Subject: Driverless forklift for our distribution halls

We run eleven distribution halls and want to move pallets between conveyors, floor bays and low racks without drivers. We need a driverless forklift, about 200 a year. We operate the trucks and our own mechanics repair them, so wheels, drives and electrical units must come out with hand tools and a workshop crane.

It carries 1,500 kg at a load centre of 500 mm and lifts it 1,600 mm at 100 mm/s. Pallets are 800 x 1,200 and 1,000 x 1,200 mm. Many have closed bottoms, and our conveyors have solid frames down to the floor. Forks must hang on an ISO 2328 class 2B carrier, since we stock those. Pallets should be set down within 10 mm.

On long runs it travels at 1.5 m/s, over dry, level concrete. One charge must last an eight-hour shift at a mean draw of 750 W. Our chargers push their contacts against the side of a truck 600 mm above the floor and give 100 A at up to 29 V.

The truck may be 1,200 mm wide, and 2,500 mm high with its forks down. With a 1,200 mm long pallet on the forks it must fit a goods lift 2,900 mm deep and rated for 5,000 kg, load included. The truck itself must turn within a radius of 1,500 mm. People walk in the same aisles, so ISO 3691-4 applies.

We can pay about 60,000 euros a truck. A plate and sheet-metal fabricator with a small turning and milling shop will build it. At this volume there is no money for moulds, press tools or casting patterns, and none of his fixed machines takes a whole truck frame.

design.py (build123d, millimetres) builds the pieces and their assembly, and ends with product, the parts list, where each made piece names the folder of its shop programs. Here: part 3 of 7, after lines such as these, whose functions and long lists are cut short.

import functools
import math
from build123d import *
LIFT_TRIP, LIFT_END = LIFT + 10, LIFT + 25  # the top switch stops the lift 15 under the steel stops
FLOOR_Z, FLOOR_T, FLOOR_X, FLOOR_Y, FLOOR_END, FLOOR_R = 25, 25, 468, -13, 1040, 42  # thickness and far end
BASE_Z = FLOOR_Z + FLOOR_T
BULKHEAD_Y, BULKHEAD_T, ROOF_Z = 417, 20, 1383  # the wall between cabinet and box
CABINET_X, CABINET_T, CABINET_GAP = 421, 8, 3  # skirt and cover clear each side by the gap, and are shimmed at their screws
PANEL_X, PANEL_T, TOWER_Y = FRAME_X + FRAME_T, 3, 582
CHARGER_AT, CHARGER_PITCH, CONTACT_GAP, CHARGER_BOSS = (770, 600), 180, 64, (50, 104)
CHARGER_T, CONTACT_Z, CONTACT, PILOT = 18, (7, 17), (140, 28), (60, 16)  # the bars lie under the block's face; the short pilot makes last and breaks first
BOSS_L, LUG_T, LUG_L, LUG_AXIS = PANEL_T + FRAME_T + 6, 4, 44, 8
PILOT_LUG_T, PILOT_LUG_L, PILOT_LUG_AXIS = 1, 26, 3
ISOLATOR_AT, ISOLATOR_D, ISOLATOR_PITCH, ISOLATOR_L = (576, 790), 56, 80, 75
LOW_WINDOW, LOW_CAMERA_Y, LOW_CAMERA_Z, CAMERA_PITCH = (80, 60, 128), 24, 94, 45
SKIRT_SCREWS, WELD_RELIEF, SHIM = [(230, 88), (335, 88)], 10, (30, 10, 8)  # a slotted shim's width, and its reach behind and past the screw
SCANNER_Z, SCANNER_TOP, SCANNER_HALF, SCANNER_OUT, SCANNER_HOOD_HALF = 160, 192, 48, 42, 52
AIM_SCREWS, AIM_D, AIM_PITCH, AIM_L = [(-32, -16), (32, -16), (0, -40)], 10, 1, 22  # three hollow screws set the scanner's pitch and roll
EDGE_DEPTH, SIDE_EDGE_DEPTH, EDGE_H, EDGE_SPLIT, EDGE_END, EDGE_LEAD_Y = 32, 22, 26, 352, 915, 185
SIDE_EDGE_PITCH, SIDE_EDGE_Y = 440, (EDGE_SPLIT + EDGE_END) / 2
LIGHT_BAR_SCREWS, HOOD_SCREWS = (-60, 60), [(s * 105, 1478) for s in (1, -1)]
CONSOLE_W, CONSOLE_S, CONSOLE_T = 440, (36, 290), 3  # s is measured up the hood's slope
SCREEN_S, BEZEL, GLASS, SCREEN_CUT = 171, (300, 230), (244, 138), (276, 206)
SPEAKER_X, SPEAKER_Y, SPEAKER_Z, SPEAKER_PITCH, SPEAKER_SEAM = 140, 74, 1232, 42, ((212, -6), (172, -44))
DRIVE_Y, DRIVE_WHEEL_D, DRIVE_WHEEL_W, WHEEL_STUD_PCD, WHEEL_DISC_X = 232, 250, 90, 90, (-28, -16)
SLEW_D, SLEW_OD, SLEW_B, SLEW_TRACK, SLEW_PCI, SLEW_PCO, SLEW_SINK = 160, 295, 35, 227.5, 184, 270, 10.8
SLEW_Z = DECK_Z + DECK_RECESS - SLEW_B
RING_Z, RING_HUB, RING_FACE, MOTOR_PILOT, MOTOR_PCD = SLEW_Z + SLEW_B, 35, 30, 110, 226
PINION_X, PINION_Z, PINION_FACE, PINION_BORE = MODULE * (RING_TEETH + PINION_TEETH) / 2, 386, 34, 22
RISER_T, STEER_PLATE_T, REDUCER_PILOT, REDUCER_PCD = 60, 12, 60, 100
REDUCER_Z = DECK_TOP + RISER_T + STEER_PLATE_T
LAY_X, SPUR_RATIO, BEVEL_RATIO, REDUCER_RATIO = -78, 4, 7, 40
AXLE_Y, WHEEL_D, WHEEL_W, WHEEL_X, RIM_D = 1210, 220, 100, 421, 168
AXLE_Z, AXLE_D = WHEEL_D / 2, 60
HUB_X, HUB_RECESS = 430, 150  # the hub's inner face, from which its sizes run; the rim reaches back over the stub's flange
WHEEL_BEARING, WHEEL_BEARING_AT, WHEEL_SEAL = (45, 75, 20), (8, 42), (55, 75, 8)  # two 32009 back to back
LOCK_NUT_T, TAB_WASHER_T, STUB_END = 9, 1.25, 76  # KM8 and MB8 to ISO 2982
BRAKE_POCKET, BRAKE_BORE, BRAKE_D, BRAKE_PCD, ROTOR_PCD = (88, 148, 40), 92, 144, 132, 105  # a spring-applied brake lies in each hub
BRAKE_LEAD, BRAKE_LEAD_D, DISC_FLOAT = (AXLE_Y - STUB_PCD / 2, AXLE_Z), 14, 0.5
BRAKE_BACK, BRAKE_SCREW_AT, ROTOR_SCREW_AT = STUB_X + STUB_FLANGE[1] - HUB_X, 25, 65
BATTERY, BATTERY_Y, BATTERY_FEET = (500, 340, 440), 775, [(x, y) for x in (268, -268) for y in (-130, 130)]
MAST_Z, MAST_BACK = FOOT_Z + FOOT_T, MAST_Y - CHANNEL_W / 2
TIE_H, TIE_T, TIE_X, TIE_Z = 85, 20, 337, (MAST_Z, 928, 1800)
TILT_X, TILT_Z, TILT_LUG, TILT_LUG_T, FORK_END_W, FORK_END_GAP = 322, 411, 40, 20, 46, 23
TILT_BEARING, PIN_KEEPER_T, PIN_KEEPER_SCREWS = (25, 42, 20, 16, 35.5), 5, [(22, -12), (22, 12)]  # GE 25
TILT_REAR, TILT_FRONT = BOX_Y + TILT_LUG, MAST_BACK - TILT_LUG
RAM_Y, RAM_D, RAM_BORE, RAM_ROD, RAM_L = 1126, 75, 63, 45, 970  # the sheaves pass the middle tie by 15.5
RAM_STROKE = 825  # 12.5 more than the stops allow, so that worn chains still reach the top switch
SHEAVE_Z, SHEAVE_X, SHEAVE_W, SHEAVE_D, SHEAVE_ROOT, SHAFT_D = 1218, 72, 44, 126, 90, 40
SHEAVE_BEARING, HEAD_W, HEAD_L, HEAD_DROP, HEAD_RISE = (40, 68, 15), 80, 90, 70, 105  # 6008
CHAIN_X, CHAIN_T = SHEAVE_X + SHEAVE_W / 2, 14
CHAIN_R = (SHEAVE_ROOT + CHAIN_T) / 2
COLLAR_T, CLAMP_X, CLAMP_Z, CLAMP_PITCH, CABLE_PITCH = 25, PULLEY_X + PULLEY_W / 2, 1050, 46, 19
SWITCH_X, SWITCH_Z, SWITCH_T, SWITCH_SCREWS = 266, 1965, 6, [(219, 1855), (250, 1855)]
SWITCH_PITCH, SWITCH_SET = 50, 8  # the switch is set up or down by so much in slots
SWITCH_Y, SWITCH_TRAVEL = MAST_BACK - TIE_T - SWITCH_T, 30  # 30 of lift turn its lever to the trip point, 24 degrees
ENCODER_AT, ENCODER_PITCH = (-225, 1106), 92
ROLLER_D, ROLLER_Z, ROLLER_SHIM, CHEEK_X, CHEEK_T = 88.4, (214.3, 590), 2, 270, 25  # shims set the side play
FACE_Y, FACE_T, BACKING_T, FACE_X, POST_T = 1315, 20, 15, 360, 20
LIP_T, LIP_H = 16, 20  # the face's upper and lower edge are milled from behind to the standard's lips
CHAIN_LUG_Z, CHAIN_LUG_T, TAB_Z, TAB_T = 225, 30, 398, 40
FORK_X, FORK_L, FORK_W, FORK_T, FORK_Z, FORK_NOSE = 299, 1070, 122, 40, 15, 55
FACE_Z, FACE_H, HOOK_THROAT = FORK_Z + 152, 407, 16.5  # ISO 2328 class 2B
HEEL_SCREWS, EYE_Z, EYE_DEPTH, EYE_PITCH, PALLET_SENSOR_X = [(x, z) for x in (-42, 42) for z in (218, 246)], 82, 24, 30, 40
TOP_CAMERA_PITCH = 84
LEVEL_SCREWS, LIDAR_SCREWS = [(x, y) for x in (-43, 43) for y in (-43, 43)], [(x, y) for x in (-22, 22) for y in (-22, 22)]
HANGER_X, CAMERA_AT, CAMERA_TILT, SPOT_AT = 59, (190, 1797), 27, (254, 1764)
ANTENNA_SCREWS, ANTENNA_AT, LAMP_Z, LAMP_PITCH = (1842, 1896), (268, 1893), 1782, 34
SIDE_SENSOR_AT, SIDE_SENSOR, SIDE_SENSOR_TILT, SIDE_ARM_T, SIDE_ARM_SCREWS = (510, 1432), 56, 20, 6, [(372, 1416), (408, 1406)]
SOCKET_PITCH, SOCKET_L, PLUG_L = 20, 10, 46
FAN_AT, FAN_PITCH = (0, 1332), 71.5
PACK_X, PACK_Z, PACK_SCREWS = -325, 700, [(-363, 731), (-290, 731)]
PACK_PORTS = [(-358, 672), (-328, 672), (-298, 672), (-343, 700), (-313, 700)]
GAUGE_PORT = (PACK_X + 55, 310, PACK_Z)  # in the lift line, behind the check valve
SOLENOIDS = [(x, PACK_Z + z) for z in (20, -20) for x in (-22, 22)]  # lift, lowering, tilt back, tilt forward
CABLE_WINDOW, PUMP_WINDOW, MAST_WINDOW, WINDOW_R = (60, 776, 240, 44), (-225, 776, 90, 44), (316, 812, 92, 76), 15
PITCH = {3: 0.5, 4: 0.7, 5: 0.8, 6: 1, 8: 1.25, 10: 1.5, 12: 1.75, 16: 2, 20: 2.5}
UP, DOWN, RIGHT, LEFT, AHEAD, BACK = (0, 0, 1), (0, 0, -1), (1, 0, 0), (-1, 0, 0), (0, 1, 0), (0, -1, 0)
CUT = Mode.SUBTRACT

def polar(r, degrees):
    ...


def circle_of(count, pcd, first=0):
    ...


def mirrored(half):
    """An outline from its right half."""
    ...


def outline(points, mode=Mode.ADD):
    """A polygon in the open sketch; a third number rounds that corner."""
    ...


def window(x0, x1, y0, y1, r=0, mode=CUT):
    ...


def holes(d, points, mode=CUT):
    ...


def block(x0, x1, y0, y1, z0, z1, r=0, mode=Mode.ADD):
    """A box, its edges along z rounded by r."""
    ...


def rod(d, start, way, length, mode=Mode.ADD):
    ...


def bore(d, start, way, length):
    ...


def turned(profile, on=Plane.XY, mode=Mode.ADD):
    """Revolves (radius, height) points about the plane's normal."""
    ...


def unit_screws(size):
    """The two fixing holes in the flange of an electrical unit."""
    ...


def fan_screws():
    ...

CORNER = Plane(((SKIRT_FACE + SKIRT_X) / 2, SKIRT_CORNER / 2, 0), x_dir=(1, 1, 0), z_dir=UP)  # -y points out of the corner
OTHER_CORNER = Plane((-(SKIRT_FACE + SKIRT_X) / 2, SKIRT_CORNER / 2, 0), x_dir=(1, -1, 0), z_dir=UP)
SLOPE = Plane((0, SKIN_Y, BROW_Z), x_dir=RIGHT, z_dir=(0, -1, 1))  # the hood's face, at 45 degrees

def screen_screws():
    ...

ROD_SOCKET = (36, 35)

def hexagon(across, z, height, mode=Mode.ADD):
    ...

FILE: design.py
def bearing_ring(size, outer):
    d, od, b = size
    track, ball = (d + od) / 4, (od - d) / 8
    race = [(track, b), (track, b / 2 + ball), (track + ball, b / 2), (track, b / 2 - ball), (track, 0)]
    with BuildPart() as p:
        turned([(od / 2, 0), (od / 2, b), *[(r + 0.03, z) for r, z in race]] if outer else [(d / 2, 0), (d / 2, b), *race])
    return p.part


def taper_ring(size, outer):
    """A taper roller bearing: the back of its cone lies on z = 0, and the cone is drawn with its rollers."""
    d, od, t = size
    race = [(od / 2 - 5.5, t), (od / 2 - 1.5, 4.5)]
    with BuildPart() as p:
        turned([(od / 2, 4.5), (od / 2, t), *[(r + 0.03, z) for r, z in race]] if outer else [(d / 2, 0), (d / 2, t), *race, (d / 2 + 6, 2), (d / 2 + 6, 0)])
    return p.part


def joint_ring(size, outer):
    """A spherical plain bearing about its centre."""
    d, od, inner_width, outer_width, ball = size
    with BuildPart() as p:
        Cylinder(od / 2, outer_width if outer else inner_width)
        Sphere(ball / 2 + 0.02 * outer, mode=CUT if outer else Mode.INTERSECT)
        Cylinder(d / 2, inner_width, mode=CUT)
    return p.part


def make_shaft_seal():
    d, od, b = WHEEL_SEAL
    with BuildPart() as p:
        turned([(d / 2, 0), (od / 2, 0), (od / 2, b), (od / 2 - 2, b), (od / 2 - 2, 2), (d / 2 + 2.5, 2), (d / 2 + 2.5, b - 2), (d / 2, b - 2)])
    return p.part


def brake_discs(play):
    """The outline of the rotor's two discs, which float on their spline."""
    return [(r + play, z + s * play) for r, z, s in ((58, 14, -1), (58, 17, 1), (50, 17, 1), (50, 21, -1), (58, 21, -1), (58, 24, 1), (50, 24, 1), (50, 28, -1))]


def make_brake_stator():
    """z runs outward from the hub's inner face."""
    top = BRAKE_POCKET[2] - 4
    with BuildPart() as p:
        turned([(BRAKE_BORE / 2, BRAKE_BACK), (BRAKE_BORE / 2, 14 - DISC_FLOAT), *brake_discs(DISC_FLOAT), (60, 28 - DISC_FLOAT), (60, top), (BRAKE_D / 2, top), (BRAKE_D / 2, BRAKE_BACK)])
        for x, y in circle_of(6, BRAKE_PCD, 30):
            bore(6.6, (x, y, BRAKE_BACK), UP, top)
            bore(10.5, (x, y, BRAKE_SCREW_AT), UP, top)
    return p.part


def make_brake_rotor():
    face = BRAKE_POCKET[2]
    with BuildPart() as p:
        turned([(BRAKE_BORE / 2, 14), *brake_discs(0), (59, 28), (59, face), (BRAKE_BORE / 2, face)])
        for x, y in circle_of(6, ROTOR_PCD):
            bore(6, (x, y, face), DOWN, 12)
    return p.part


def make_lock_nut():
    with BuildPart() as p:  # KM8
        turned([(20, 0), (25, 0), (29, 2), (29, LOCK_NUT_T), (20, LOCK_NUT_T)])
        with PolarLocations(29, 4):
            Box(5, 6, 20, mode=CUT)
    return p.part


def make_tab_washer():
    """MB8: its inner tab lies in the stub's keyway, and one outer tab is bent into a slot of the nut once that is tight."""
    t, half_tab, tabs = TAB_WASHER_T, 2.9, 13
    with BuildPart() as p:
        turned([(20.1, 0), (25.3, 0), (31, 2.85), (31, 2.8 + t), (25.3, t), (20.1, t)])
        with PolarLocations(29.5, tabs, 180 / tabs):
            Box(8, 7.5, 10, mode=CUT)
        block(24, 32, -4.5, 4.5, 0, 5, mode=CUT)
        block(17.5, 26.6 + t, -half_tab, half_tab, 0, t)
        block(26.6, 26.6 + t, -half_tab, half_tab, 0, 6)
    return p.part


def slotted_shim(d):
    """Its slot opens toward +y."""
    width, behind, past = SHIM
    with BuildPart() as p:
        with BuildSketch():
            window(-width / 2, width / 2, -behind, past, 2, Mode.ADD)
            SlotArc(Edge.make_line((0, 0), (0, past)), d + 1, mode=CUT)
        extrude(amount=CABINET_GAP)
    return p.part


def make_split_pin():
    with BuildPart() as p:  # its legs are opened once it is in
        rod(3.6, (0, 0, 1.5), DOWN, 20.5)
        for s in (1, -1):
            rod(1.8, (0, s * 0.8, -18), Vector(0, s, -1).normalized(), 8)
        turned([(1.75, -1.8), (3.55, -1.8), (3.55, 1.8), (1.75, 1.8)], Plane((0, 0, 3.7), z_dir=AHEAD))
    return p.part


def make_aim_screw():
    """Its tip, at z = 0, bears on the scanner; the scanner's screw goes through it and locks it."""
    with BuildPart() as p:
        rod(AIM_D, (0, 0, 0), UP, AIM_L)
        hexagon(13, AIM_L - 4, 4)
        bore(5.5, (0, 0, 0), UP, AIM_L)
    return p.part


def tyre(inner, outer, width):
    with BuildPart() as p:
        turned([(inner / 2, 0), (outer / 2, 0), (outer / 2, width), (inner / 2, width)])
        fillet(p.edges().filter_by(GeomType.CIRCLE).group_by(SortBy.RADIUS)[-1], 3)
    return p.part


# ---------------------------------------------------------------- Drive unit, about the steering axis

HUB_Z, CROWN_X, SPUR_Z = DRIVE_WHEEL_D / 2, (-101, -89.5), 268
HUB_BEARINGS, MOTOR_H, BRAKE_H = (-126, -72), 240, 55


def make_slew_ring(outer):
    track, h, c = SLEW_TRACK / 2, 10, SLEW_B / 2
    race = [(track, SLEW_B), (track, c + h), (track + h, c), (track, c - h), (track, 0)]
    with BuildPart() as p:
        turned([(SLEW_OD / 2, 0), (SLEW_OD / 2, SLEW_B), *[(r + 0.05, z) for r, z in race]] if outer else [(SLEW_D / 2, 0), (SLEW_D / 2, SLEW_B), *race])
        for x, y in circle_of(12, SLEW_PCO if outer else SLEW_PCI):
            bore(11, (x, y, 0), UP, SLEW_B)
            if outer:
                bore(17.5, (x, y, 0), UP, SLEW_SINK)
    return p.part


def make_gearbox_housing():
    with BuildPart() as p:
        turned([(0, 256), (106, 256), (106, SLEW_Z), (SLEW_D / 2 - 0.02, SLEW_Z), (SLEW_D / 2 - 0.02, SLEW_Z + 4), (SLEW_D / 2 - 1, SLEW_Z + 5), (0, SLEW_Z + 5)])
        rod(146, (LAY_X, 0, 256), UP, 42)
        block(-128, -54, -48, 48, HUB_Z, 256, 14)
        turned([(0, -136), (70, -136), (96, -118), (96, -60), (88, -52), (0, -52)], Plane((0, 0, HUB_Z), z_dir=RIGHT))
        for d, x, length in ((168, -104, 30), (80, HUB_BEARINGS[0], 74)):
            bore(d, (x, 0, HUB_Z), RIGHT, length)
        for d, x, z, length in ((128, LAY_X, SPUR_Z - 2, 24), (36, 0, SPUR_Z - 2, 24), (25.05, 0, SPUR_Z, 60), (22.05, LAY_X, 180, 115), (28, LAY_X, 180, 36)):
            bore(d, (x, 0, z), UP, length)
        for x, y in circle_of(12, SLEW_PCI):
            bore(10, (x, y, SLEW_Z), DOWN, 24)
    return p.part


def make_gearbox_input():
    with BuildPart() as p:
        turned([(0, SPUR_Z - 1.9), (12.5, SPUR_Z - 1.9), (12.5, SPUR_Z), (15.5, SPUR_Z), (15.5, SPUR_Z + 21.9), (12.5, SPUR_Z + 21.9), (12.5, 326), (21, 326), (21, 400), (12, 400), (12, 364), (0, 364)])
        block(0, 15.3, -4, 4, 364, 400, mode=CUT)
    return p.part


def make_gearbox_layshaft():
    with BuildPart() as p:
        turned([(0, 184), (9, 184), (11, 202), (11, SPUR_Z - 1.9), (62, SPUR_Z - 1.9), (62, SPUR_Z + 20), (11, SPUR_Z + 20), (11, 294), (0, 294)], Plane((LAY_X, 0, 0)))
    return p.part


def make_gearbox_hub():
    (a, b), face = CROWN_X, WHEEL_DISC_X[0]
    with BuildPart() as p:
        turned([(0, -125), (25, -125), (25, -105.9), (30, -105.9), (30, a), (80, a), (80, b), (30, b), (30, -72.1), (25, -72.1), (25, -51), (36, -51), (36, -42), (60, -42), (60, face),
                (29.95, face), (29.95, face + 13), (29, face + 14), (0, face + 14)], Plane((0, 0, HUB_Z), z_dir=RIGHT))
        for y, z in circle_of(5, WHEEL_STUD_PCD):
            rod(12, (face, y, HUB_Z + z), RIGHT, 28)
    return p.part


def make_drive_rim():
    (a, b), w = WHEEL_DISC_X, DRIVE_WHEEL_W / 2
    with BuildPart() as p:
        turned([(30, a), (88, a), (90, -w), (100, -w), (100, w), (90, w), (86, b), (30, b)], Plane((0, 0, HUB_Z), z_dir=RIGHT))
        for y, z in circle_of(5, WHEEL_STUD_PCD):
            bore(13, (a, y, HUB_Z + z), RIGHT, b - a)
    return p.part


def make_traction_stator():
    ribs = [(r, z + dz) for z in range(50, 200, 20) for r, dz in ((88, 0), (81, 2), (81, 10), (88, 12))]
    with BuildPart() as p:
        turned([(12.55, -5), (MOTOR_PILOT / 2 - 0.02, -5), (MOTOR_PILOT / 2 - 0.02, 0), (88, 0), *ribs, (88, MOTOR_H), (12.55, MOTOR_H), (12.55, 220), (68, 220), (68, 195), (50.5, 195),
                (50.5, 45), (68, 45), (68, 20), (12.55, 20)])
        with PolarLocations(MOTOR_PCD / 2 - 12, 4, 45):
            Box(44, 24, 14, align=(Align.CENTER, Align.CENTER, Align.MIN))
        for x, y in circle_of(4, MOTOR_PCD, 45):
            bore(9, (x, y, 0), UP, 14)
        block(-34, 34, -84, -66, MOTOR_H - 1, MOTOR_H + 24, 3)  # phase terminals
    return p.part


def make_traction_rotor():
    with BuildPart() as p:
        turned([(0, -53), (12, -53), (12, -18), (12.5, -18), (12.5, 20.1), (18, 20.1), (18, 48), (50, 48), (50, 192), (18, 192), (18, 219.9), (12.5, 219.9), (12.5, MOTOR_H + 1),
                (10, MOTOR_H + 1), (10, MOTOR_H + 10), (48, MOTOR_H + 10), (48, MOTOR_H + 18), (10, MOTOR_H + 18), (10, MOTOR_H + BRAKE_H + 20), (0, MOTOR_H + BRAKE_H + 20)])
        block(0, 15, -4, 4, -50, -22)  # key
    return p.part


def make_traction_brake():
    with BuildPart() as p:
        turned([(14, 0), (64, 0), (64, 18), (62, 19), (62, 25), (64, 26), (64, BRAKE_H), (14, BRAKE_H), (14, 18.2), (50, 18.2), (50, 9.8), (14, 9.8)])
    return p.part


def make_traction_encoder():
    with BuildPart() as p:
        turned([(10.1, 0), (29, 0), (29, 32), (26, 35), (0, 35), (0, 22), (10.1, 22)])
        rod(12, (0, 0, 34), UP, 8)  # M12 socket
    return p.part


def make_steering_reducer():
    with BuildPart() as p:
        block(-45, 45, -45, 45, 0, 12, 6)
        turned([(0, -6), (REDUCER_PILOT / 2 - 0.02, -6), (REDUCER_PILOT / 2 - 0.02, 0), (40, 0), (40, 95), (0, 95)])
        turned([(0, -6), (14.03, -6), (14.03, 30), (33, 30), (33, 88), (9.55, 88), (9.55, 95), (0, 95)], mode=CUT)
        for x, y in circle_of(4, REDUCER_PCD, 45):
            bore(6.6, (x, y, 0), UP, 12)
    return p.part


def make_steering_carrier():
    seat = PINION_Z + PINION_FACE - REDUCER_Z
    with BuildPart() as p:
        turned([(0, seat - 33.5), (PINION_BORE / 2 - 0.01, seat - 33.5), (PINION_BORE / 2 - 0.01, seat), (14, seat), (14, 30.1), (32, 30.1), (32, 80), (6.5, 80), (6.5, 50), (0, 50)])
        block(0, 13.5, -3, 3, seat - 30, seat - 4, 0.6)  # key
        bore(6, (0, 0, seat - 33.5), UP, 16)
    return p.part


def make_steering_stator():
    with BuildPart() as p:
        turned([(9.55, 0), (40, 0), (40, 10), (38, 10), (38, 112), (40, 112), (40, 145), (36, 150), (0, 150), (0, 135), (9.55, 135), (9.55, 105), (21.5, 105), (21.5, 12), (9.55, 12)])
        for y in (-14, 14):
            rod(18, (0, y, 149), UP, 14)  # motor and encoder sockets
    return p.part


def make_steering_rotor():
    with BuildPart() as p:  # with the reducer's sun wheel
        turned([(0, -40), (6, -40), (6, -10), (9.5, -10), (9.5, 12.1), (21, 12.1), (21, 104.9), (9.5, 104.9), (9.5, 130), (0, 130)])
    return p.part


def barrel_sensor(d, thread, tail):
    """A threaded sensor: its face is at z = 0, its lock nut begins where the thread ends."""
    with BuildPart() as p:
        rod(d, (0, 0, 0), UP, thread + tail)
        hexagon(1.5 * d, thread, 4)
    return p.part


# ---------------------------------------------------------------- Hydraulics

TILT_L, TILT_PISTON, TILT_STROKE = TILT_FRONT - TILT_REAR, (290, 40), (-18.2, 36.6)
TILT_PORTS, RAM_PORT = (250, 385), 16


def fork_end(y, way):
    """A clevis about the pin at y, with its shoulder toward way."""
    rod(50, (-FORK_END_W / 2, y, 0), RIGHT, FORK_END_W)
    block(-FORK_END_W / 2, FORK_END_W / 2, *sorted((y, y + way * 48)), -22, 22)
    block(-FORK_END_GAP / 2, FORK_END_GAP / 2, *sorted((y - way * 30, y + way * 34)), -30, 30, mode=CUT)
    bore(TILT_BEARING[0] + 0.02, (-FORK_END_W / 2, y, 0), RIGHT, FORK_END_W)
    for along, z in PIN_KEEPER_SCREWS:
        bore(6, (-FORK_END_W / 2, y + way * along, z), RIGHT, FORK_END_W)


def keeper_threads(y, way):
    return [tap(6, (s * FORK_END_W / 2, y + way * along, z), (-s, 0, 0), (FORK_END_W - FORK_END_GAP) / 2) for s in (1, -1) for along, z in PIN_KEEPER_SCREWS]


def make_tilt_barrel():
    start, length = TILT_PISTON
    with BuildPart() as p:
        fork_end(0, 1)
        turned([(0, 47), (28, 47), (30, 49), (30, 438), (28, 440), (0, 440)], Plane((0, 0, 0), z_dir=AHEAD))
        for y in TILT_PORTS:
            rod(25, (0, y, 20), UP, 20)
            bore(12, (0, y, 30), UP, 10)
        bore(50, (0, start + TILT_STROKE[0], 0), AHEAD, length + TILT_STROKE[1] - TILT_STROKE[0])
        bore(30.1, (0, start, 0), AHEAD, 200)
        bore(50, (0, 65, 0), AHEAD, 160)
    return p.part


def make_tilt_rod():
    start, length = TILT_PISTON
    with BuildPart() as p:
        fork_end(TILT_L, -1)
        rod(49.9, (0, start, 0), AHEAD, length)
        rod(30, (0, start, 0), AHEAD, TILT_L - start - 46)
    return p.part


def make_ram_barrel():
    end = 25 + 60 + RAM_STROKE
    with BuildPart() as p:
        turned([(0, -20), (11.4, -20), (12.4, -19), (12.4, 0), (RAM_D / 2, 0), (RAM_D / 2, RAM_L - 3), (RAM_D / 2 - 3, RAM_L), (RAM_ROD / 2 + 0.05, RAM_L), (RAM_ROD / 2 + 0.05, end),
                (RAM_BORE / 2, end), (RAM_BORE / 2, 25), (0, 25)])
        bore(16, (-RAM_D / 2, 0, RAM_PORT), RIGHT, 14)  # the port in its foot feeds the room under the piston
        bore(8, (0, 0, RAM_PORT), LEFT, RAM_D / 2)
        bore(10, (0, 0, RAM_PORT - 5), UP, 20)
    return p.part


def make_ram_rod():
    top, spigot = SHEAVE_Z - HEAD_DROP - MAST_Z, ROD_SOCKET[0] / 2 - 0.03
    with BuildPart() as p:
        turned([(0, 25), (RAM_BORE / 2 - 0.05, 25), (RAM_BORE / 2 - 0.05, 85), (RAM_ROD / 2, 85), (RAM_ROD / 2, top), (spigot, top), (spigot, top + 32), (spigot - 1, top + 33), (0, top + 33)])
    return p.part


ELBOW = (64, 30)


def make_burst_valve():
    out, across_to = ELBOW
    with BuildPart() as p:
        rod(16, (0, 0, -12), UP, out + 12)
        hexagon(24, 0, 22)
        block(-11, 11, -11, 11, out - 11, out + 11, 3)
        rod(18, (0, 0, out), LEFT, across_to)
        bore(8, (0, 0, -12), UP, out + 14)
        bore(7, (0, 0, out), LEFT, across_to)
    return p.part


PACK_Y = 350


def make_pack_manifold():
    with BuildPart() as p:
        block(-55, 55, 285, BULKHEAD_Y, PACK_Z - 45, PACK_Z + 45, 4)
        for x, z in SOLENOIDS:
            rod(30, (x, 286, z), BACK, 55)
        for x, z in PACK_PORTS:
            rod(18, (x - PACK_X, BULKHEAD_Y, z), AHEAD, BULKHEAD_T + 12)
        for x, z in PACK_SCREWS:
            bore(10, (x - PACK_X, BULKHEAD_Y, z), BACK, 22)
        bore(14, (GAUGE_PORT[0] - PACK_X, *GAUGE_PORT[1:]), LEFT, 14)
        bore(70, (0, PACK_Y, PACK_Z + 45), DOWN, 8)  # takes the motor's spigot
        rod(80, (0, PACK_Y, PACK_Z - 45), DOWN, 14)  # pump, on which the tank's neck sits
    return p.part


def make_pack_tank():
    with BuildPart() as p:
        block(-66, 66, 150, 410, 490, PACK_Z - 45, 24)
        block(-63, 63, 153, 407, 493, PACK_Z - 57, 21, CUT)
        bore(80, (0, PACK_Y, PACK_Z - 45), DOWN, 14)
        rod(36, (-20, 176, PACK_Z - 46), UP, 18)  # filler, in the open before the valves
    return p.part


def make_pressure_sensor():
    with BuildPart() as p:
        rod(14, (0, 0, 0), DOWN, 12)
        hexagon(22, 0, 10)
        turned([(0, 10), (10.5, 10), (10.5, 50), (6, 52), (6, 62), (0, 62)])
    return p.part


def make_pack_motor():
    with BuildPart() as p:
        turned([(0, -7), (35, -7), (35, 0), (50, 0), (50, 18), (57, 18), (57, 190), (52, 205), (0, 205)], Plane((0, PACK_Y, PACK_Z + 45)))
        for x in (-22, 22):
            rod(14, (x, PACK_Y, PACK_Z + 249), UP, 16)
    return p.part


# ---------------------------------------------------------------- Mast and carriage fittings

ANCHOR_L, ANCHOR_PIN, JAM_NUT_T, STUD_L = 135, 128, 8, 48


def make_chain_anchor():
    """The clevis stands on z = 0, its M16 stem hangs below."""
    with BuildPart() as p:
        rod(16, (0, 0, 0), DOWN, ANCHOR_L)
        block(-15, 15, -11, 11, 0, 36)
        for x in (-8, 0, 8):
            block(x - 2, x + 2, -11, 11, 12, 36, mode=CUT)
        rod(6, (-17, 0, 25), RIGHT, 34)
        bore(4, (-8, 0, -ANCHOR_PIN), RIGHT, 16)
    return p.part


def make_roller_stud():
    """z runs outward from the cheek; the end carries the side roller."""
    with BuildPart() as p:
        turned([(0, -STUD_L), (10, -STUD_L), (10, 1 - CHEEK_T), (12.49, 1 - CHEEK_T), (12.49, 0), (25, 0), (25, 3.5), (22.5, 3.5), (22.5, 12), (28, 17.5), (22.5, 23), (22.5, 31),
                (12, 31), (10, 32.8), (0, 32.8)])
    return p.part


def make_roller_ring():
    with BuildPart() as p:
        turned([(22.55, 4), (ROLLER_D / 2 - 1, 4), (ROLLER_D / 2, 5), (ROLLER_D / 2, 30), (ROLLER_D / 2 - 1, 31), (22.55, 31), (22.55, 23), (28.05, 17.5), (22.55, 12)])
    return p.part


FORK_Y = FACE_Y + (HOOK_THROAT - LIP_T) / 2  # the forks stand in the middle of their hooks' play
FORK_HEEL, FORK_TOP, FORK_EYE_Z = FORK_Y + FORK_T, FACE_Z + FACE_H + 32, FORK_Z + 13
FORK_END, SHANK_Y, LATCH_Y = FORK_HEEL + FORK_L, FORK_Y + FORK_T / 2, FACE_Y - LIP_T / 2


def make_fork():
    blade, top, lip, step = FORK_Z + FORK_T, FACE_Z + FACE_H, FORK_Y - HOOK_THROAT, FORK_END - FORK_NOSE
    with BuildPart() as p:
        with BuildSketch(Plane.YZ):
            outline([(FORK_Y, FORK_Z, 45), (step, FORK_Z), (step, blade - 14), (FORK_END, blade - 14), (FORK_END, blade - 3), (step - 30, blade), (FORK_HEEL, blade, 18), (FORK_HEEL, FORK_TOP, 15), (FORK_Y, FORK_TOP)])
        extrude(amount=FORK_W / 2, both=True)
        with BuildSketch():
            outline(mirrored([(FORK_W / 2, FORK_Y), (FORK_W / 2, step), (FORK_W / 2 - 18, FORK_END, 20)]))
        extrude(amount=FORK_TOP, mode=Mode.INTERSECT)
        with BuildSketch(Plane.YZ):  # ISO 2328 class 2 hooks
            outline([(FORK_Y, top), (FORK_Y, FORK_TOP), (lip - 16, FORK_TOP, 10), (lip - 16, top - 15), (lip, top - 15), (lip, top)])
            outline([(FORK_Y, FACE_Z - 0.5), (lip, FACE_Z - 0.5), (lip, FACE_Z + 14), (lip - 16, FACE_Z + 14), (lip - 16, FACE_Z - 6), (FORK_Y - 5, FACE_Z - 20), (FORK_Y, FACE_Z - 20)])
        extrude(amount=30, both=True)
        bore(16, (0, LATCH_Y, top), UP, 40)
        bore(16, (0, step, FORK_EYE_Z), BACK, 60)
        bore(9, (0, FORK_Y, FORK_EYE_Z), AHEAD, step - FORK_Y)  # blade and shank are gun-drilled for the sensor's lead
        bore(9, (0, SHANK_Y, FORK_EYE_Z), UP, FORK_TOP)
        bore(12, (0, SHANK_Y + 6.5, FORK_EYE_Z + 6.5), (0, -1, -1), 20)
    return p.part


def make_fork_latch():
    with BuildPart() as p:
        turned([(0, -43), (4.3, -43), (7, -34.9), (7, -30), (8, -30), (8, 0), (11, 0), (11, 4), (4, 4), (4, 8), (14, 9), (14, 13), (0, 14)])
    return p.part


def make_tip_sensor():
    with BuildPart() as p:
        turned([(0, -40), (8, -40), (8, 0), (10, 0), (10, 5), (0, 5)])
    return p.part


def pallet_eye(width):
    """Lies on z = 0 and looks along +z, with its lead at the top."""
    with BuildPart() as p:
        block(-width / 2, width / 2, -22, 22, 0, EYE_DEPTH, 3)
        block(4 - width / 2, width / 2 - 4, -8, 8, EYE_DEPTH - 1, EYE_DEPTH, 2, CUT)
        rod(10, (0, 21, EYE_DEPTH / 2), AHEAD, 11)
        for s in (1, -1):
            bore(4.5, (0, s * EYE_PITCH / 2, 0), UP, EYE_DEPTH)
            bore(8, (0, s * EYE_PITCH / 2, EYE_DEPTH), DOWN, 4.5)
    return p.part


def make_height_encoder():
    with BuildPart() as p:
        block(-20, 30, -54, 54, 0, 4, 5)
        block(-20, 30, -38, 38, 4, 84, 4)
        rod(58, (29, 0, 44), RIGHT, 36)
        rod(12, (0, 0, 83), UP, 16)
        for s in (1, -1):
            bore(5.5, (0, s * ENCODER_PITCH / 2, 0), UP, 4)
    return p.part


LEVER_Y, LEVER_Z, LEVER_L, LEVER_SWING = 56, 15, 75, 50


def switch_shaft(play=0, mode=Mode.ADD):
    """The lever's shaft, and the vane that turns between stops in the switch's head."""
    rod(12 + 2 * play, (6 + play, LEVER_Y, LEVER_Z), LEFT, 54, mode)
    sector = [(0, 0), *[polar(10 + play, a) for a in ((0, 40) if mode == Mode.ADD else range(0, 41 + LEVER_SWING, 10))]]
    add(Solid.extrude(Face(Wire.make_polygon([(-4 - play, LEVER_Y + y, LEVER_Z + z) for y, z in sector])), (8 + 2 * play, 0, 0)), mode=mode)


def make_top_switch():
    """Lies on z = 0, with y up."""
    with BuildPart() as p:
        block(-20, 20, -40, 40, 0, 30, 3)
        block(-15, 15, 40, 68, 2, 28, 3)
        rod(12, (0, -39, 15), BACK, 22)
        switch_shaft(0.05, CUT)
        for s in (1, -1):
            bore(5.5, (0, s * SWITCH_PITCH / 2, 0), UP, 30)
            bore(10, (0, s * SWITCH_PITCH / 2, 20), UP, 10)
    return p.part

def make_switch_lever():
    """Reaches past the bracket to the carriage's tab."""
    roller_y = TAB_Z + TAB_T + LIFT_TRIP + 9 - SWITCH_TRAVEL - SWITCH_Z
    with BuildPart() as p:
        switch_shaft()
        rod(18, (-47, LEVER_Y, LEVER_Z), LEFT, 16)
        block(-34, -28, 48, LEVER_Y + 42, 7, 23)
        block(-34, -28, roller_y - 6, roller_y + 6, LEVER_Z - LEVER_L - 4, 23)
        for y, z in ((LEVER_Y + 26, LEVER_Z), (roller_y, LEVER_Z - LEVER_L)):
            rod(18, (-33, y, z), LEFT, 14)
    return p.part


# ---------------------------------------------------------------- Sensors, lamps and controls

def make_lidar_body():
    with BuildPart() as p:
        turned([(0, 0), (46, 0), (46, 23), (0, 23)])
        block(-55, 55, -55, 55, 39, 54, 32)
        turned([(0, 54), (55, 54), (55, 78), (52, 81), (0, 81)])
        rod(14, (0, 0, 11), Vector(*polar(1, -55)), 50)  # capped service socket
        rod(60, (0, 0, 22), UP, 18)
        rod(24, (0, 0, 80), UP, 57)
        turned([(0, 136), (51, 136), (51, 140), (0, 141)])
        for x, y in LIDAR_SCREWS:
            bore(5, (x, y, 0), UP, 10)
    return p.part


def make_lidar_ring():
    with BuildPart() as p:
        block(-56, 56, -56, 56, 23, 39, 32)
        bore(60, (0, 0, 23), UP, 16)
    return p.part


def make_lidar_window():
    with BuildPart() as p:
        turned([(36, 81), (39, 81), (35, 136), (32, 136)])
    return p.part


def make_obstacle_camera():
    """Stands in its tilted frame, looking down -z."""
    wide = HANGER_X - 3
    with BuildPart() as p:
        block(-wide, wide, -30, 30, -45, 45, 3)
        block(-48, 48, -24, 24, -45, -39, mode=CUT)
        for y, z in (polar(22, 90), polar(22, 330)):
            for s in (1, -1):
                bore(5, (s * wide, y, z), (-s, 0, 0), 9)
    return p.part


def make_obstacle_window():
    with BuildPart() as p:
        block(-48, 48, -24, 24, -46, -39)
        block(-34, 34, -14, 14, -46, -43, 4, CUT)
        for x in (-18, 18):
            rod(18, (x, 0, -42), DOWN, 4)
    return p.part


def make_spot_lamp():
    wide = HANGER_X - 3
    with BuildPart() as p:
        turned([(0, -34), (32, -36), (34, -40), (38, -40), (38, 8), (28, 24), (0, 26)])
        rod(22, (-wide, 0, 0), RIGHT, 2 * wide)
        for s in (1, -1):
            bore(5, (s * wide, 0, 0), (-s, 0, 0), 9)
    return p.part


def make_top_camera():
    """Its foot lies on y = 0 and it looks toward -y."""
    with BuildPart() as p:
        block(-50, 50, -4, 0, -11, 11)
        block(-20, 20, -14, -3, -11, 9)
        with BuildSketch(Plane.YZ):
            outline([(-12, -16), (-12, 50, 8), (-40, 50, 8), (-76, 0, 4), (-58, -18)])
        extrude(amount=26, both=True)
        rod(40, (-32, -32, 4), RIGHT, 64)
        rod(10, (-35, -32, 4), RIGHT, 70)
        for s in (1, -1):
            bore(5.5, (s * TOP_CAMERA_PITCH / 2, 0, 0), BACK, 4)
    return p.part


LAMP_HEAD = Plane((0, 7, 86), z_dir=(0, *polar(1, 145)))


def make_side_lamp():
    with BuildPart() as p:
        block(-15, 15, -25, 25, 0, 4, 4)
        rod(16, (0, 0, 3), UP, 62)
        rod(26, (-11, 0, 40), RIGHT, 22)
        turned([(0, -28), (22, -28), (31, -20), (31, -13), (29.5, -12), (29.5, -9), (31, -8), (31, 16), (33, 16), (33, 25), (0, 25)], LAMP_HEAD)
        for s in (1, -1):
            bore(5.5, (0, s * LAMP_PITCH / 2, 0), UP, 4)
    return p.part


def make_side_lamp_lens():
    with BuildPart() as p:
        turned([(0, 25), (31, 25), (29, 29), (0, 32)], LAMP_HEAD)
    return p.part


def make_antenna():
    with BuildPart() as p:
        turned([(0, -12), (6, -12), (6, 0), (10, 0), (10, 22), (7, 25), (0, 25)])
        turned([(0, 0), (5, 0), (5, 22), (7.5, 26), (7.5, 134), (6, 136), (0, 136)], Plane((0, 2, 19), z_dir=(0, *polar(1, -20))))
    return p.part


def make_shoulder_sensor():
    """In its tilted frame: looks along +x, with y up."""
    with BuildPart() as p:
        Box(SIDE_SENSOR, SIDE_SENSOR, SIDE_SENSOR)
        chamfer(p.edges(), 4)
        block(SIDE_SENSOR / 2 - 1.5, SIDE_SENSOR, -19, 19, -19, 19, mode=CUT)
        block(-48, -27, -8, 18, -12, 12)
        rod(30, (-52, 6, -18), UP, 36)
        rod(10, (-52, 6, -24), UP, 48)
        with Locations((-6, 37, 0)):
            Torus(13, 3)
        for x in (-15, 15):
            for s in (1, -1):
                bore(4, (x, 0, s * SIDE_SENSOR / 2), (0, 0, -s), 8)
    return p.part


def make_scanner():
    """Hangs head down before the skirt's corner at y = 0."""
    with BuildPart() as p:
        with BuildSketch(Plane.XY.offset(126)):
            outline(mirrored([(SCANNER_HALF, -4), (SCANNER_HALF, -56), (27, -77)]))
        extrude(amount=SCANNER_TOP - 126)
        turned([(0, 56), (38, 56), (40, 59), (40, 68), (35, 72), (12, 72), (12, 126), (0, 126)], Plane((0, -SCANNER_OUT, 0)))
        for x, y in AIM_SCREWS:
            bore(5, (x, y, SCANNER_TOP), DOWN, 16)
    return p.part


def make_scanner_window():
    with BuildPart() as p:
        turned([(28, 72), (31, 72), (33, 126), (30, 126)], Plane((0, -SCANNER_OUT, 0)))
    return p.part


def make_low_camera():
    with BuildPart() as p:
        with BuildSketch(Plane.YZ):
            outline([(0, -22), (0, 22), (-22, 22, 4), (-36, 8, 4), (-36, -8, 4), (-22, -22, 4)])
        extrude(amount=46, both=True)
        with BuildSketch(Plane.YZ.offset(46)):
            outline([(0, -27), (0, 27), (-24, 27, 4), (-40, 10, 4), (-40, -10, 4), (-24, -27, 4)])
        extrude(amount=12)
        for s in (1, -1):
            bore(4, (s * CAMERA_PITCH / 2, 0, 0), BACK, 8)
    return p.part


def edge_section(depth):
    """The rubber profile, outward from the rail and upward."""
    low, high = FLOOR_Z + 2, FLOOR_Z + 2 + EDGE_H
    return [(3, low), (depth, low, 9), (depth, low + 11), (depth - 3, low + 13), (depth, low + 15), (depth, high, 9), (3, high)]


def rail_section(lip):
    low, high = FLOOR_Z - 3, FLOOR_Z + 2 + EDGE_H
    return [(-24, low), (3, low), *([(3, high), (13, high), (12, high + 3), (0, high + 3)] if lip else [(3, high - 3), (0, high - 3)]), (0, FLOOR_Z), (-24, FLOOR_Z)]


def front_edge(section, drilled=()):
    with BuildPart() as p:
        with BuildLine() as path:
            FilletPolyline(*mirrored([(FLOOR_X, EDGE_SPLIT - 1), (FLOOR_X, FLOOR_Y)]), radius=FLOOR_R)
        with BuildSketch(Plane((FLOOR_X, EDGE_SPLIT - 1, 0), x_dir=RIGHT, z_dir=BACK)):
            outline(section)
        sweep(path=path.line)
        for x, y in drilled:
            bore(5.5, (x, y, 0), UP, FLOOR_Z)
    return p.part


def side_edge(section, drilled=()):
    reach = (EDGE_END - EDGE_SPLIT) / 2
    with BuildPart() as p:
        with BuildSketch(Plane.XZ):
            outline(section)
        extrude(amount=reach, both=True)
        block(-60, SIDE_EDGE_DEPTH + 1, -reach, reach, 0, BASE_Z + EDGE_H, 18, Mode.INTERSECT)  # round end caps
        for s in drilled:
            bore(5.5, (-14, s * SIDE_EDGE_PITCH / 2, 0), UP, FLOOR_Z)
    return p.part


def screen_area(margin, z0, z1, mode=Mode.ADD):
    w, h = (side / 2 + margin for side in GLASS)
    block(-w, w, -h, h, z0, z1, mode=mode)


def make_touchscreen():
    with BuildPart() as p:
        block(-BEZEL[0] / 2, BEZEL[0] / 2, -BEZEL[1] / 2, BEZEL[1] / 2, 0, 8, 6)
        chamfer(p.edges().group_by(Axis.Z)[-1], 1.5)
        block(1 - SCREEN_CUT[0] / 2, SCREEN_CUT[0] / 2 - 1, 1 - SCREEN_CUT[1] / 2, SCREEN_CUT[1] / 2 - 1, -38, 0, 4)
        screen_area(1.5, 4, 8, CUT)
        for x, v in screen_screws():
            bore(4, (x, v - SCREEN_S, 0), UP, 6)
    return p.part


def make_screen_glass():
    with BuildPart() as p:
        screen_area(0, 5, 7.5)
    return p.part


def make_screen_seal():
    with BuildPart() as p:
        screen_area(1.5, 4, 7.5)
        screen_area(0, 5, 7.5, CUT)
        screen_area(-6, 4, 5, CUT)
    return p.part


def panel_device(*head, depth=40):
    """A 22 mm control: its threaded neck and contacts below z = 0, the given profile above."""
    with BuildPart() as p:
        turned([(0, -depth), (9, -depth), (9, -16), (11, -16), (11, 0), *head])
    return p.part


def make_button_body():
    return panel_device((15, 0), (15, 9), (13.5, 11), (11.3, 11), (11.3, 5), (0, 5))


def make_button_cap():
    with BuildPart() as p:
        turned([(0, 5), (11.2, 5), (11.2, 12), (10, 13), (0, 13)])
    return p.part


def make_stop_body():
    return panel_device((23, 0), (23, 3), (15, 5), (15, 13), (0, 13))


def make_stop_head():
    with BuildPart() as p:
        turned([(0, 13), (17, 13), (20, 18), (20, 36), (17, 40), (0, 41)])
    return p.part


def make_selector():
    with BuildPart() as p:
        add(panel_device((16, 0), (16, 9), (12, 12), (0, 12)))
        block(-4, 4, -14, 14, 11, 27, 3)
    return p.part


def make_service_socket():
    return panel_device((15, 0), (15, 7), (13, 9), (8, 9), (8, 3), (0, 3), depth=20)


def make_light_bar():
    with BuildPart() as p:
        block(-86, 86, -12, 12, 0, 8, 10)
        chamfer(p.edges().group_by(Axis.Z)[-1], 2.5)
        for x in LIGHT_BAR_SCREWS:
            bore(4, (x, 0, 0), UP, 7)
    return p.part


def make_speaker():
    with BuildPart() as p:
        block(-26, 26, -26, 26, 0, 2, 4)
        turned([(0, 2), (23, 2), (15, 14), (20, 14), (20, 24), (0, 24)])
        turned([(0, 0), (22, 0), (8, 9), (0, 7)], mode=CUT)
        for x, y in circle_of(4, SPEAKER_PITCH * math.sqrt(2), 45):
            bore(4.5, (x, y, 0), UP, 2)
    return p.part


# ---------------------------------------------------------------- Electrical units

def socket_place(size, sockets, k):
    """Along the unit's lower edge, and out from its flange."""
    rows = 1 + (size[0] / sockets < SOCKET_PITCH)
    columns = math.ceil(sockets / rows)
    return size[0] * ((k % columns + 0.5) / columns - 0.5), size[2] / 2 + (rows - 1) * (k // columns - 0.5) * (SOCKET_PITCH + 2)


def electrical_unit(size, sockets=0, fins=0, reach=SOCKET_L):
    """A housing on its flange at z = 0, with its sockets along the lower edge."""
    w, h, depth = size
    with BuildPart() as p:
        block(-w / 2 - 16, w / 2 + 16, -h / 2, h / 2, 0, 3, 4)
        block(-w / 2, w / 2, -h / 2, h / 2, 3, depth, 4)
        for k in range(fins):
            x = w * ((k + 1) / (fins + 1) - 0.5)
            block(x - 4, x + 4, -h / 2, h / 2, depth - 8, depth, mode=CUT)
        for k in range(sockets):
            x, z = socket_place(size, sockets, k)
            rod(14, (x, 1 - h / 2, z), BACK, reach + 1)
        for x, y in unit_screws(size):
            bore(5.5, (x, y, 0), UP, 3)
    return p.part


def make_fan():
    with BuildPart() as p:
        block(-40, 40, -40, 40, 0, 25, 5)
        bore(76, (0, 0, 0), UP, 25)
        rod(32, (0, 0, 0), UP, 23)
        with PolarLocations(26, 4):
            Box(26, 4, 3, align=(Align.CENTER, Align.CENTER, Align.MIN))
        with Locations((0, 0, 13)), PolarLocations(25, 7):
            Box(22, 16, 1.2, rotation=(40, 0, 0))
        for x, z in fan_screws():
            bore(4.5, (x - FAN_AT[0], z - FAN_AT[1], 0), UP, 25)
    return p.part


def make_fan_guard():
    with BuildPart() as p:
        with BuildSketch():
            RectangleRounded(80, 80, 5)
            holes(76, [(0, 0)])
            for r in (30, 21, 12):
                holes(2 * r, [(0, 0)], Mode.ADD)
                holes(2 * r - 4, [(0, 0)])
            for turn in (45, -45):
                Rectangle(80, 2, rotation=turn)
            holes(4.5, [(x - FAN_AT[0], z - FAN_AT[1]) for x, z in fan_screws()])
        extrude(amount=2)
    return p.part


def make_battery():
    w, length, h = BATTERY
    with BuildPart() as p:
        block(-w / 2, w / 2, -length / 2, length / 2, 0, h - 25, 8)
        block(-w / 2 - 3, w / 2 + 3, -length / 2 - 3, length / 2 + 3, h - 25, h, 10)
        block(-w / 2 - 34, w / 2 + 34, -length / 2, length / 2, 0, 6, 8)
        block(-10, 130, -160, -100, h, h + 30, 5)  # power and data sockets
        for s in (1, -1):
            block(s * 238 - 4, s * 238 + 4, -30, 30, h, h + 50)
            bore(26, (s * 238 - 4, 0, h + 27), RIGHT, 8)
        for x, y in BATTERY_FEET:
            bore(11, (x, y, 0), UP, 6)
    return p.part


def make_charging_block():
    """Its boss goes through panel and frame, and keeps the studs and lugs from the steel."""
    w, h = CHARGER_BOSS
    with BuildPart() as p:
        block(-102, 102, -58, 58, 0, CHARGER_T, 8)
        block(-w / 2, w / 2, -h / 2, h / 2, -BOSS_L, 0, WINDOW_R)
        for s in (1, -1):
            bore(6.6, (s * CHARGER_PITCH / 2, 0, 0), UP, CHARGER_T)
            bore(11, (s * CHARGER_PITCH / 2, 0, 10), UP, CHARGER_T)
        for y, (length, width) in ((CONTACT_GAP / 2, CONTACT), (0, PILOT), (-CONTACT_GAP / 2, CONTACT)):
            block(-length / 2 - 0.2, length / 2 + 0.2, y - width / 2 - 0.2, y + width / 2 + 0.2, CONTACT_Z[0], CHARGER_T, 4, CUT)
            bore(14.2, (0, y, -BOSS_L), UP, BOSS_L + CHARGER_T)
    return p.part


def charging_contact(length, width):
    """The lug is clamped on the shoulder of its M8 stud."""
    with BuildPart() as p:
        block(-length / 2, length / 2, -width / 2, width / 2, *CONTACT_Z, 4)
        rod(14, (0, 0, -BOSS_L), UP, BOSS_L + CONTACT_Z[0])
        rod(8, (0, 0, -BOSS_L), DOWN, 16)
    return p.part


def make_pilot_lug():
    with BuildPart() as p:
        block(-9, 16, -9, 9, 0, PILOT_LUG_T, 3)
        rod(5, (14, 0, PILOT_LUG_AXIS), RIGHT, PILOT_LUG_L - 14)
        bore(8.4, (0, 0, 0), UP, PILOT_LUG_T)
    return p.part


def make_cable_lug():
    with BuildPart() as p:
        block(-10, 16, -9, 9, 0, LUG_T, 3)
        rod(2 * LUG_AXIS - 1, (14, 0, LUG_AXIS), RIGHT, LUG_L - 14)
        bore(8.4, (0, 0, 0), UP, LUG_T)
    return p.part


def make_isolator():
    """Its flange lies on z = 0; the two studs are on its back."""
    with BuildPart() as p:
        block(-36, 36, -49, 49, 0, 5, 8)
        turned([(0, 15 - ISOLATOR_L), (ISOLATOR_D / 2, 15 - ISOLATOR_L), (ISOLATOR_D / 2, 12), (24, 16), (0, 16)])
        block(-7, 7, -24, 24, 16, 32, 5)
        for s in (1, -1):
            rod(16, (s * 14, 0, -ISOLATOR_L), UP, 16)
            bore(6.6, (0, s * ISOLATOR_PITCH / 2, 0), UP, 5)
    return p.part


# ---------------------------------------------------------------- Placing

PLACES = {}


def copies(name, shape, places):
    PLACES[name] = places
    return [place * shape for place in places]


def at(origin=(0, 0, 0), toward=UP, x_dir=None):
    return Plane(origin, x_dir=x_dir, z_dir=toward).location


def level(z, y=0):
    return [Pos(0, y, z)]


def across(y):
    """A plate sketched in (x, z), its thickness toward -y from there."""
    return [Plane.XZ.offset(-y).location]


def sides(x, t):
    """A plate sketched in (y, z), from x to x + t on the right and on the left."""
    return [Plane.YZ.offset(x).location, Plane.YZ.offset(-x - t).location]


def outward(x, *points):
    """At each (y, z) on the right, then on the left: z points out of the truck and y up."""
    return [at((s * x, y, z), (s, 0, 0), (0, s, 0)) for s in (1, -1) for y, z in points]


def inward(x, *points):
    return [place * Rot(0, 180, 0) for place in outward(x, *points)]


def upward(z, points, y=0):
    return [Pos(p[0], y + p[1], z) for p in points]


def downward(z, points, y=0):
    return [place * Rot(180, 0, 0) for place in upward(z, points, y)]


def rearward(y, points):
    return [at((x, y, z), BACK, RIGHT) for x, z in points]


def forward(y, points):
    return [at((x, y, z), AHEAD, LEFT) for x, z in points]


def both(x, *rest):
    return [(x, *rest), (-x, *rest)]


def on_console(points, height=CONSOLE_T, flip=False):
    return [SLOPE.location * Pos(x, s, height) * Rot(180 * flip, 0, 0) for x, s in points]


def on_corners(*places):
    return [face.location * place for face in (CORNER, OTHER_CORNER) for place in places]


def on_wheels(*places):
    return [wheel * place for wheel in outward(HUB_X, (AXLE_Y, AXLE_Z)) for place in places]


def on_stubs(*places):
    """As on the wheels, but with x toward the forks on both sides."""
    return [at((s * HUB_X, AXLE_Y, AXLE_Z), (s, 0, 0), AHEAD) * place for s in (1, -1) for place in places]


def on_studs(lift, *contacts):
    """On the inner ends of the charging contacts: -1 is the negative one, 0 the pilot, 1 the positive one."""
    return inward(PANEL_X + PANEL_T - BOSS_L - lift, *[(CHARGER_AT[0], CHARGER_AT[1] + k * CONTACT_GAP / 2) for k in contacts])[len(contacts):]


def on_tilt_pins(*places):
    """At the outer face of each clevis, with x toward the cylinder's middle."""
    pins = outward(TILT_X + FORK_END_W / 2, (TILT_REAR, TILT_Z), (TILT_FRONT, TILT_Z))
    return [pin * Rot(0, 0, turn) * place for pin, turn in zip(pins, (0, 180, 180, 0)) for place in places]


def anchor_places():
    """Each chain anchor's place, and the underside of the plate that holds it."""
    return [(x, y, z, under) for y, z, under in ((RAM_Y - CHAIN_R, TIE_Z[1] + 70, TIE_Z[1] - COLLAR_T), (RAM_Y + CHAIN_R, CHAIN_LUG_Z + 95, CHAIN_LUG_Z)) for x in (CHAIN_X, -CHAIN_X)]


def tap(d, mouth, way, depth, male=False, pitch=None):
    return {"male": male, "d": d, "pitch": pitch or PITCH[d], "from": list(mouth), "to": list(Vector(mouth) + Vector(way) * depth)}


def every(*names):
    """The copies of these pieces; a name with its number is that copy alone."""
    return [copy for name in names for copy in ([f"{name}-{k + 1}" for k in range(len(PLACES[name]))] if name in PLACES else [name])]


def half(k, *names):
    """The right (1) or left (2) half of these pieces' copies."""
    return [copy for name in names for copy in every(name)[(k - 1) * len(PLACES[name]) // 2:k * len(PLACES[name]) // 2]]


def put(names, way=None, travel=60, **words):
    return [{"put": every(*([names] if isinstance(names, str) else names)), **({"from": list(way), "travel": travel} if way else {}), **words}]


def singly(names, way, travel=60):
    return [step for copy in every(*([names] if isinstance(names, str) else names)) for step in put(copy, way, travel)]


def from_sides(name, travel=60, sense=1):
    return [step for k, s in ((1, sense), (2, -sense)) for step in put(half(k, name), (s, 0, 0), travel)]


def along_axis(*names, travel=60, sense=1, then=()):
    """Each copy comes along its own z, as a screw does; then: the further moves of its way out."""
    steps = {}
    for copy in every(*names):
        name, _, k = copy.rpartition("-")
        steps.setdefault((name, tuple(round(sense * v, 4) + 0 for v in Plane(PLACES[name][int(k) - 1]).z_dir)), []).append(copy)
    return [step for (_, way), group in steps.items() for step in (put(group, path=[list(Vector(way) * travel), *then]) if then else put(group, way, travel))]


def group(name, steps, way=None, travel=60, **words):
    return [{"group": name, "steps": steps}, *put("@" + name, way, travel, **words)]


def joined(kind, name, *others):
    return [[copy, other, kind] for copy in every(name) for other in every(*others)]


def paired(kind, name, other):
    """Each copy to the other piece's copy in the same place of the list."""
    ours, theirs = every(name), every(other)
    return [[copy, theirs[k * len(theirs) // len(ours)], kind] for k, copy in enumerate(ours)]
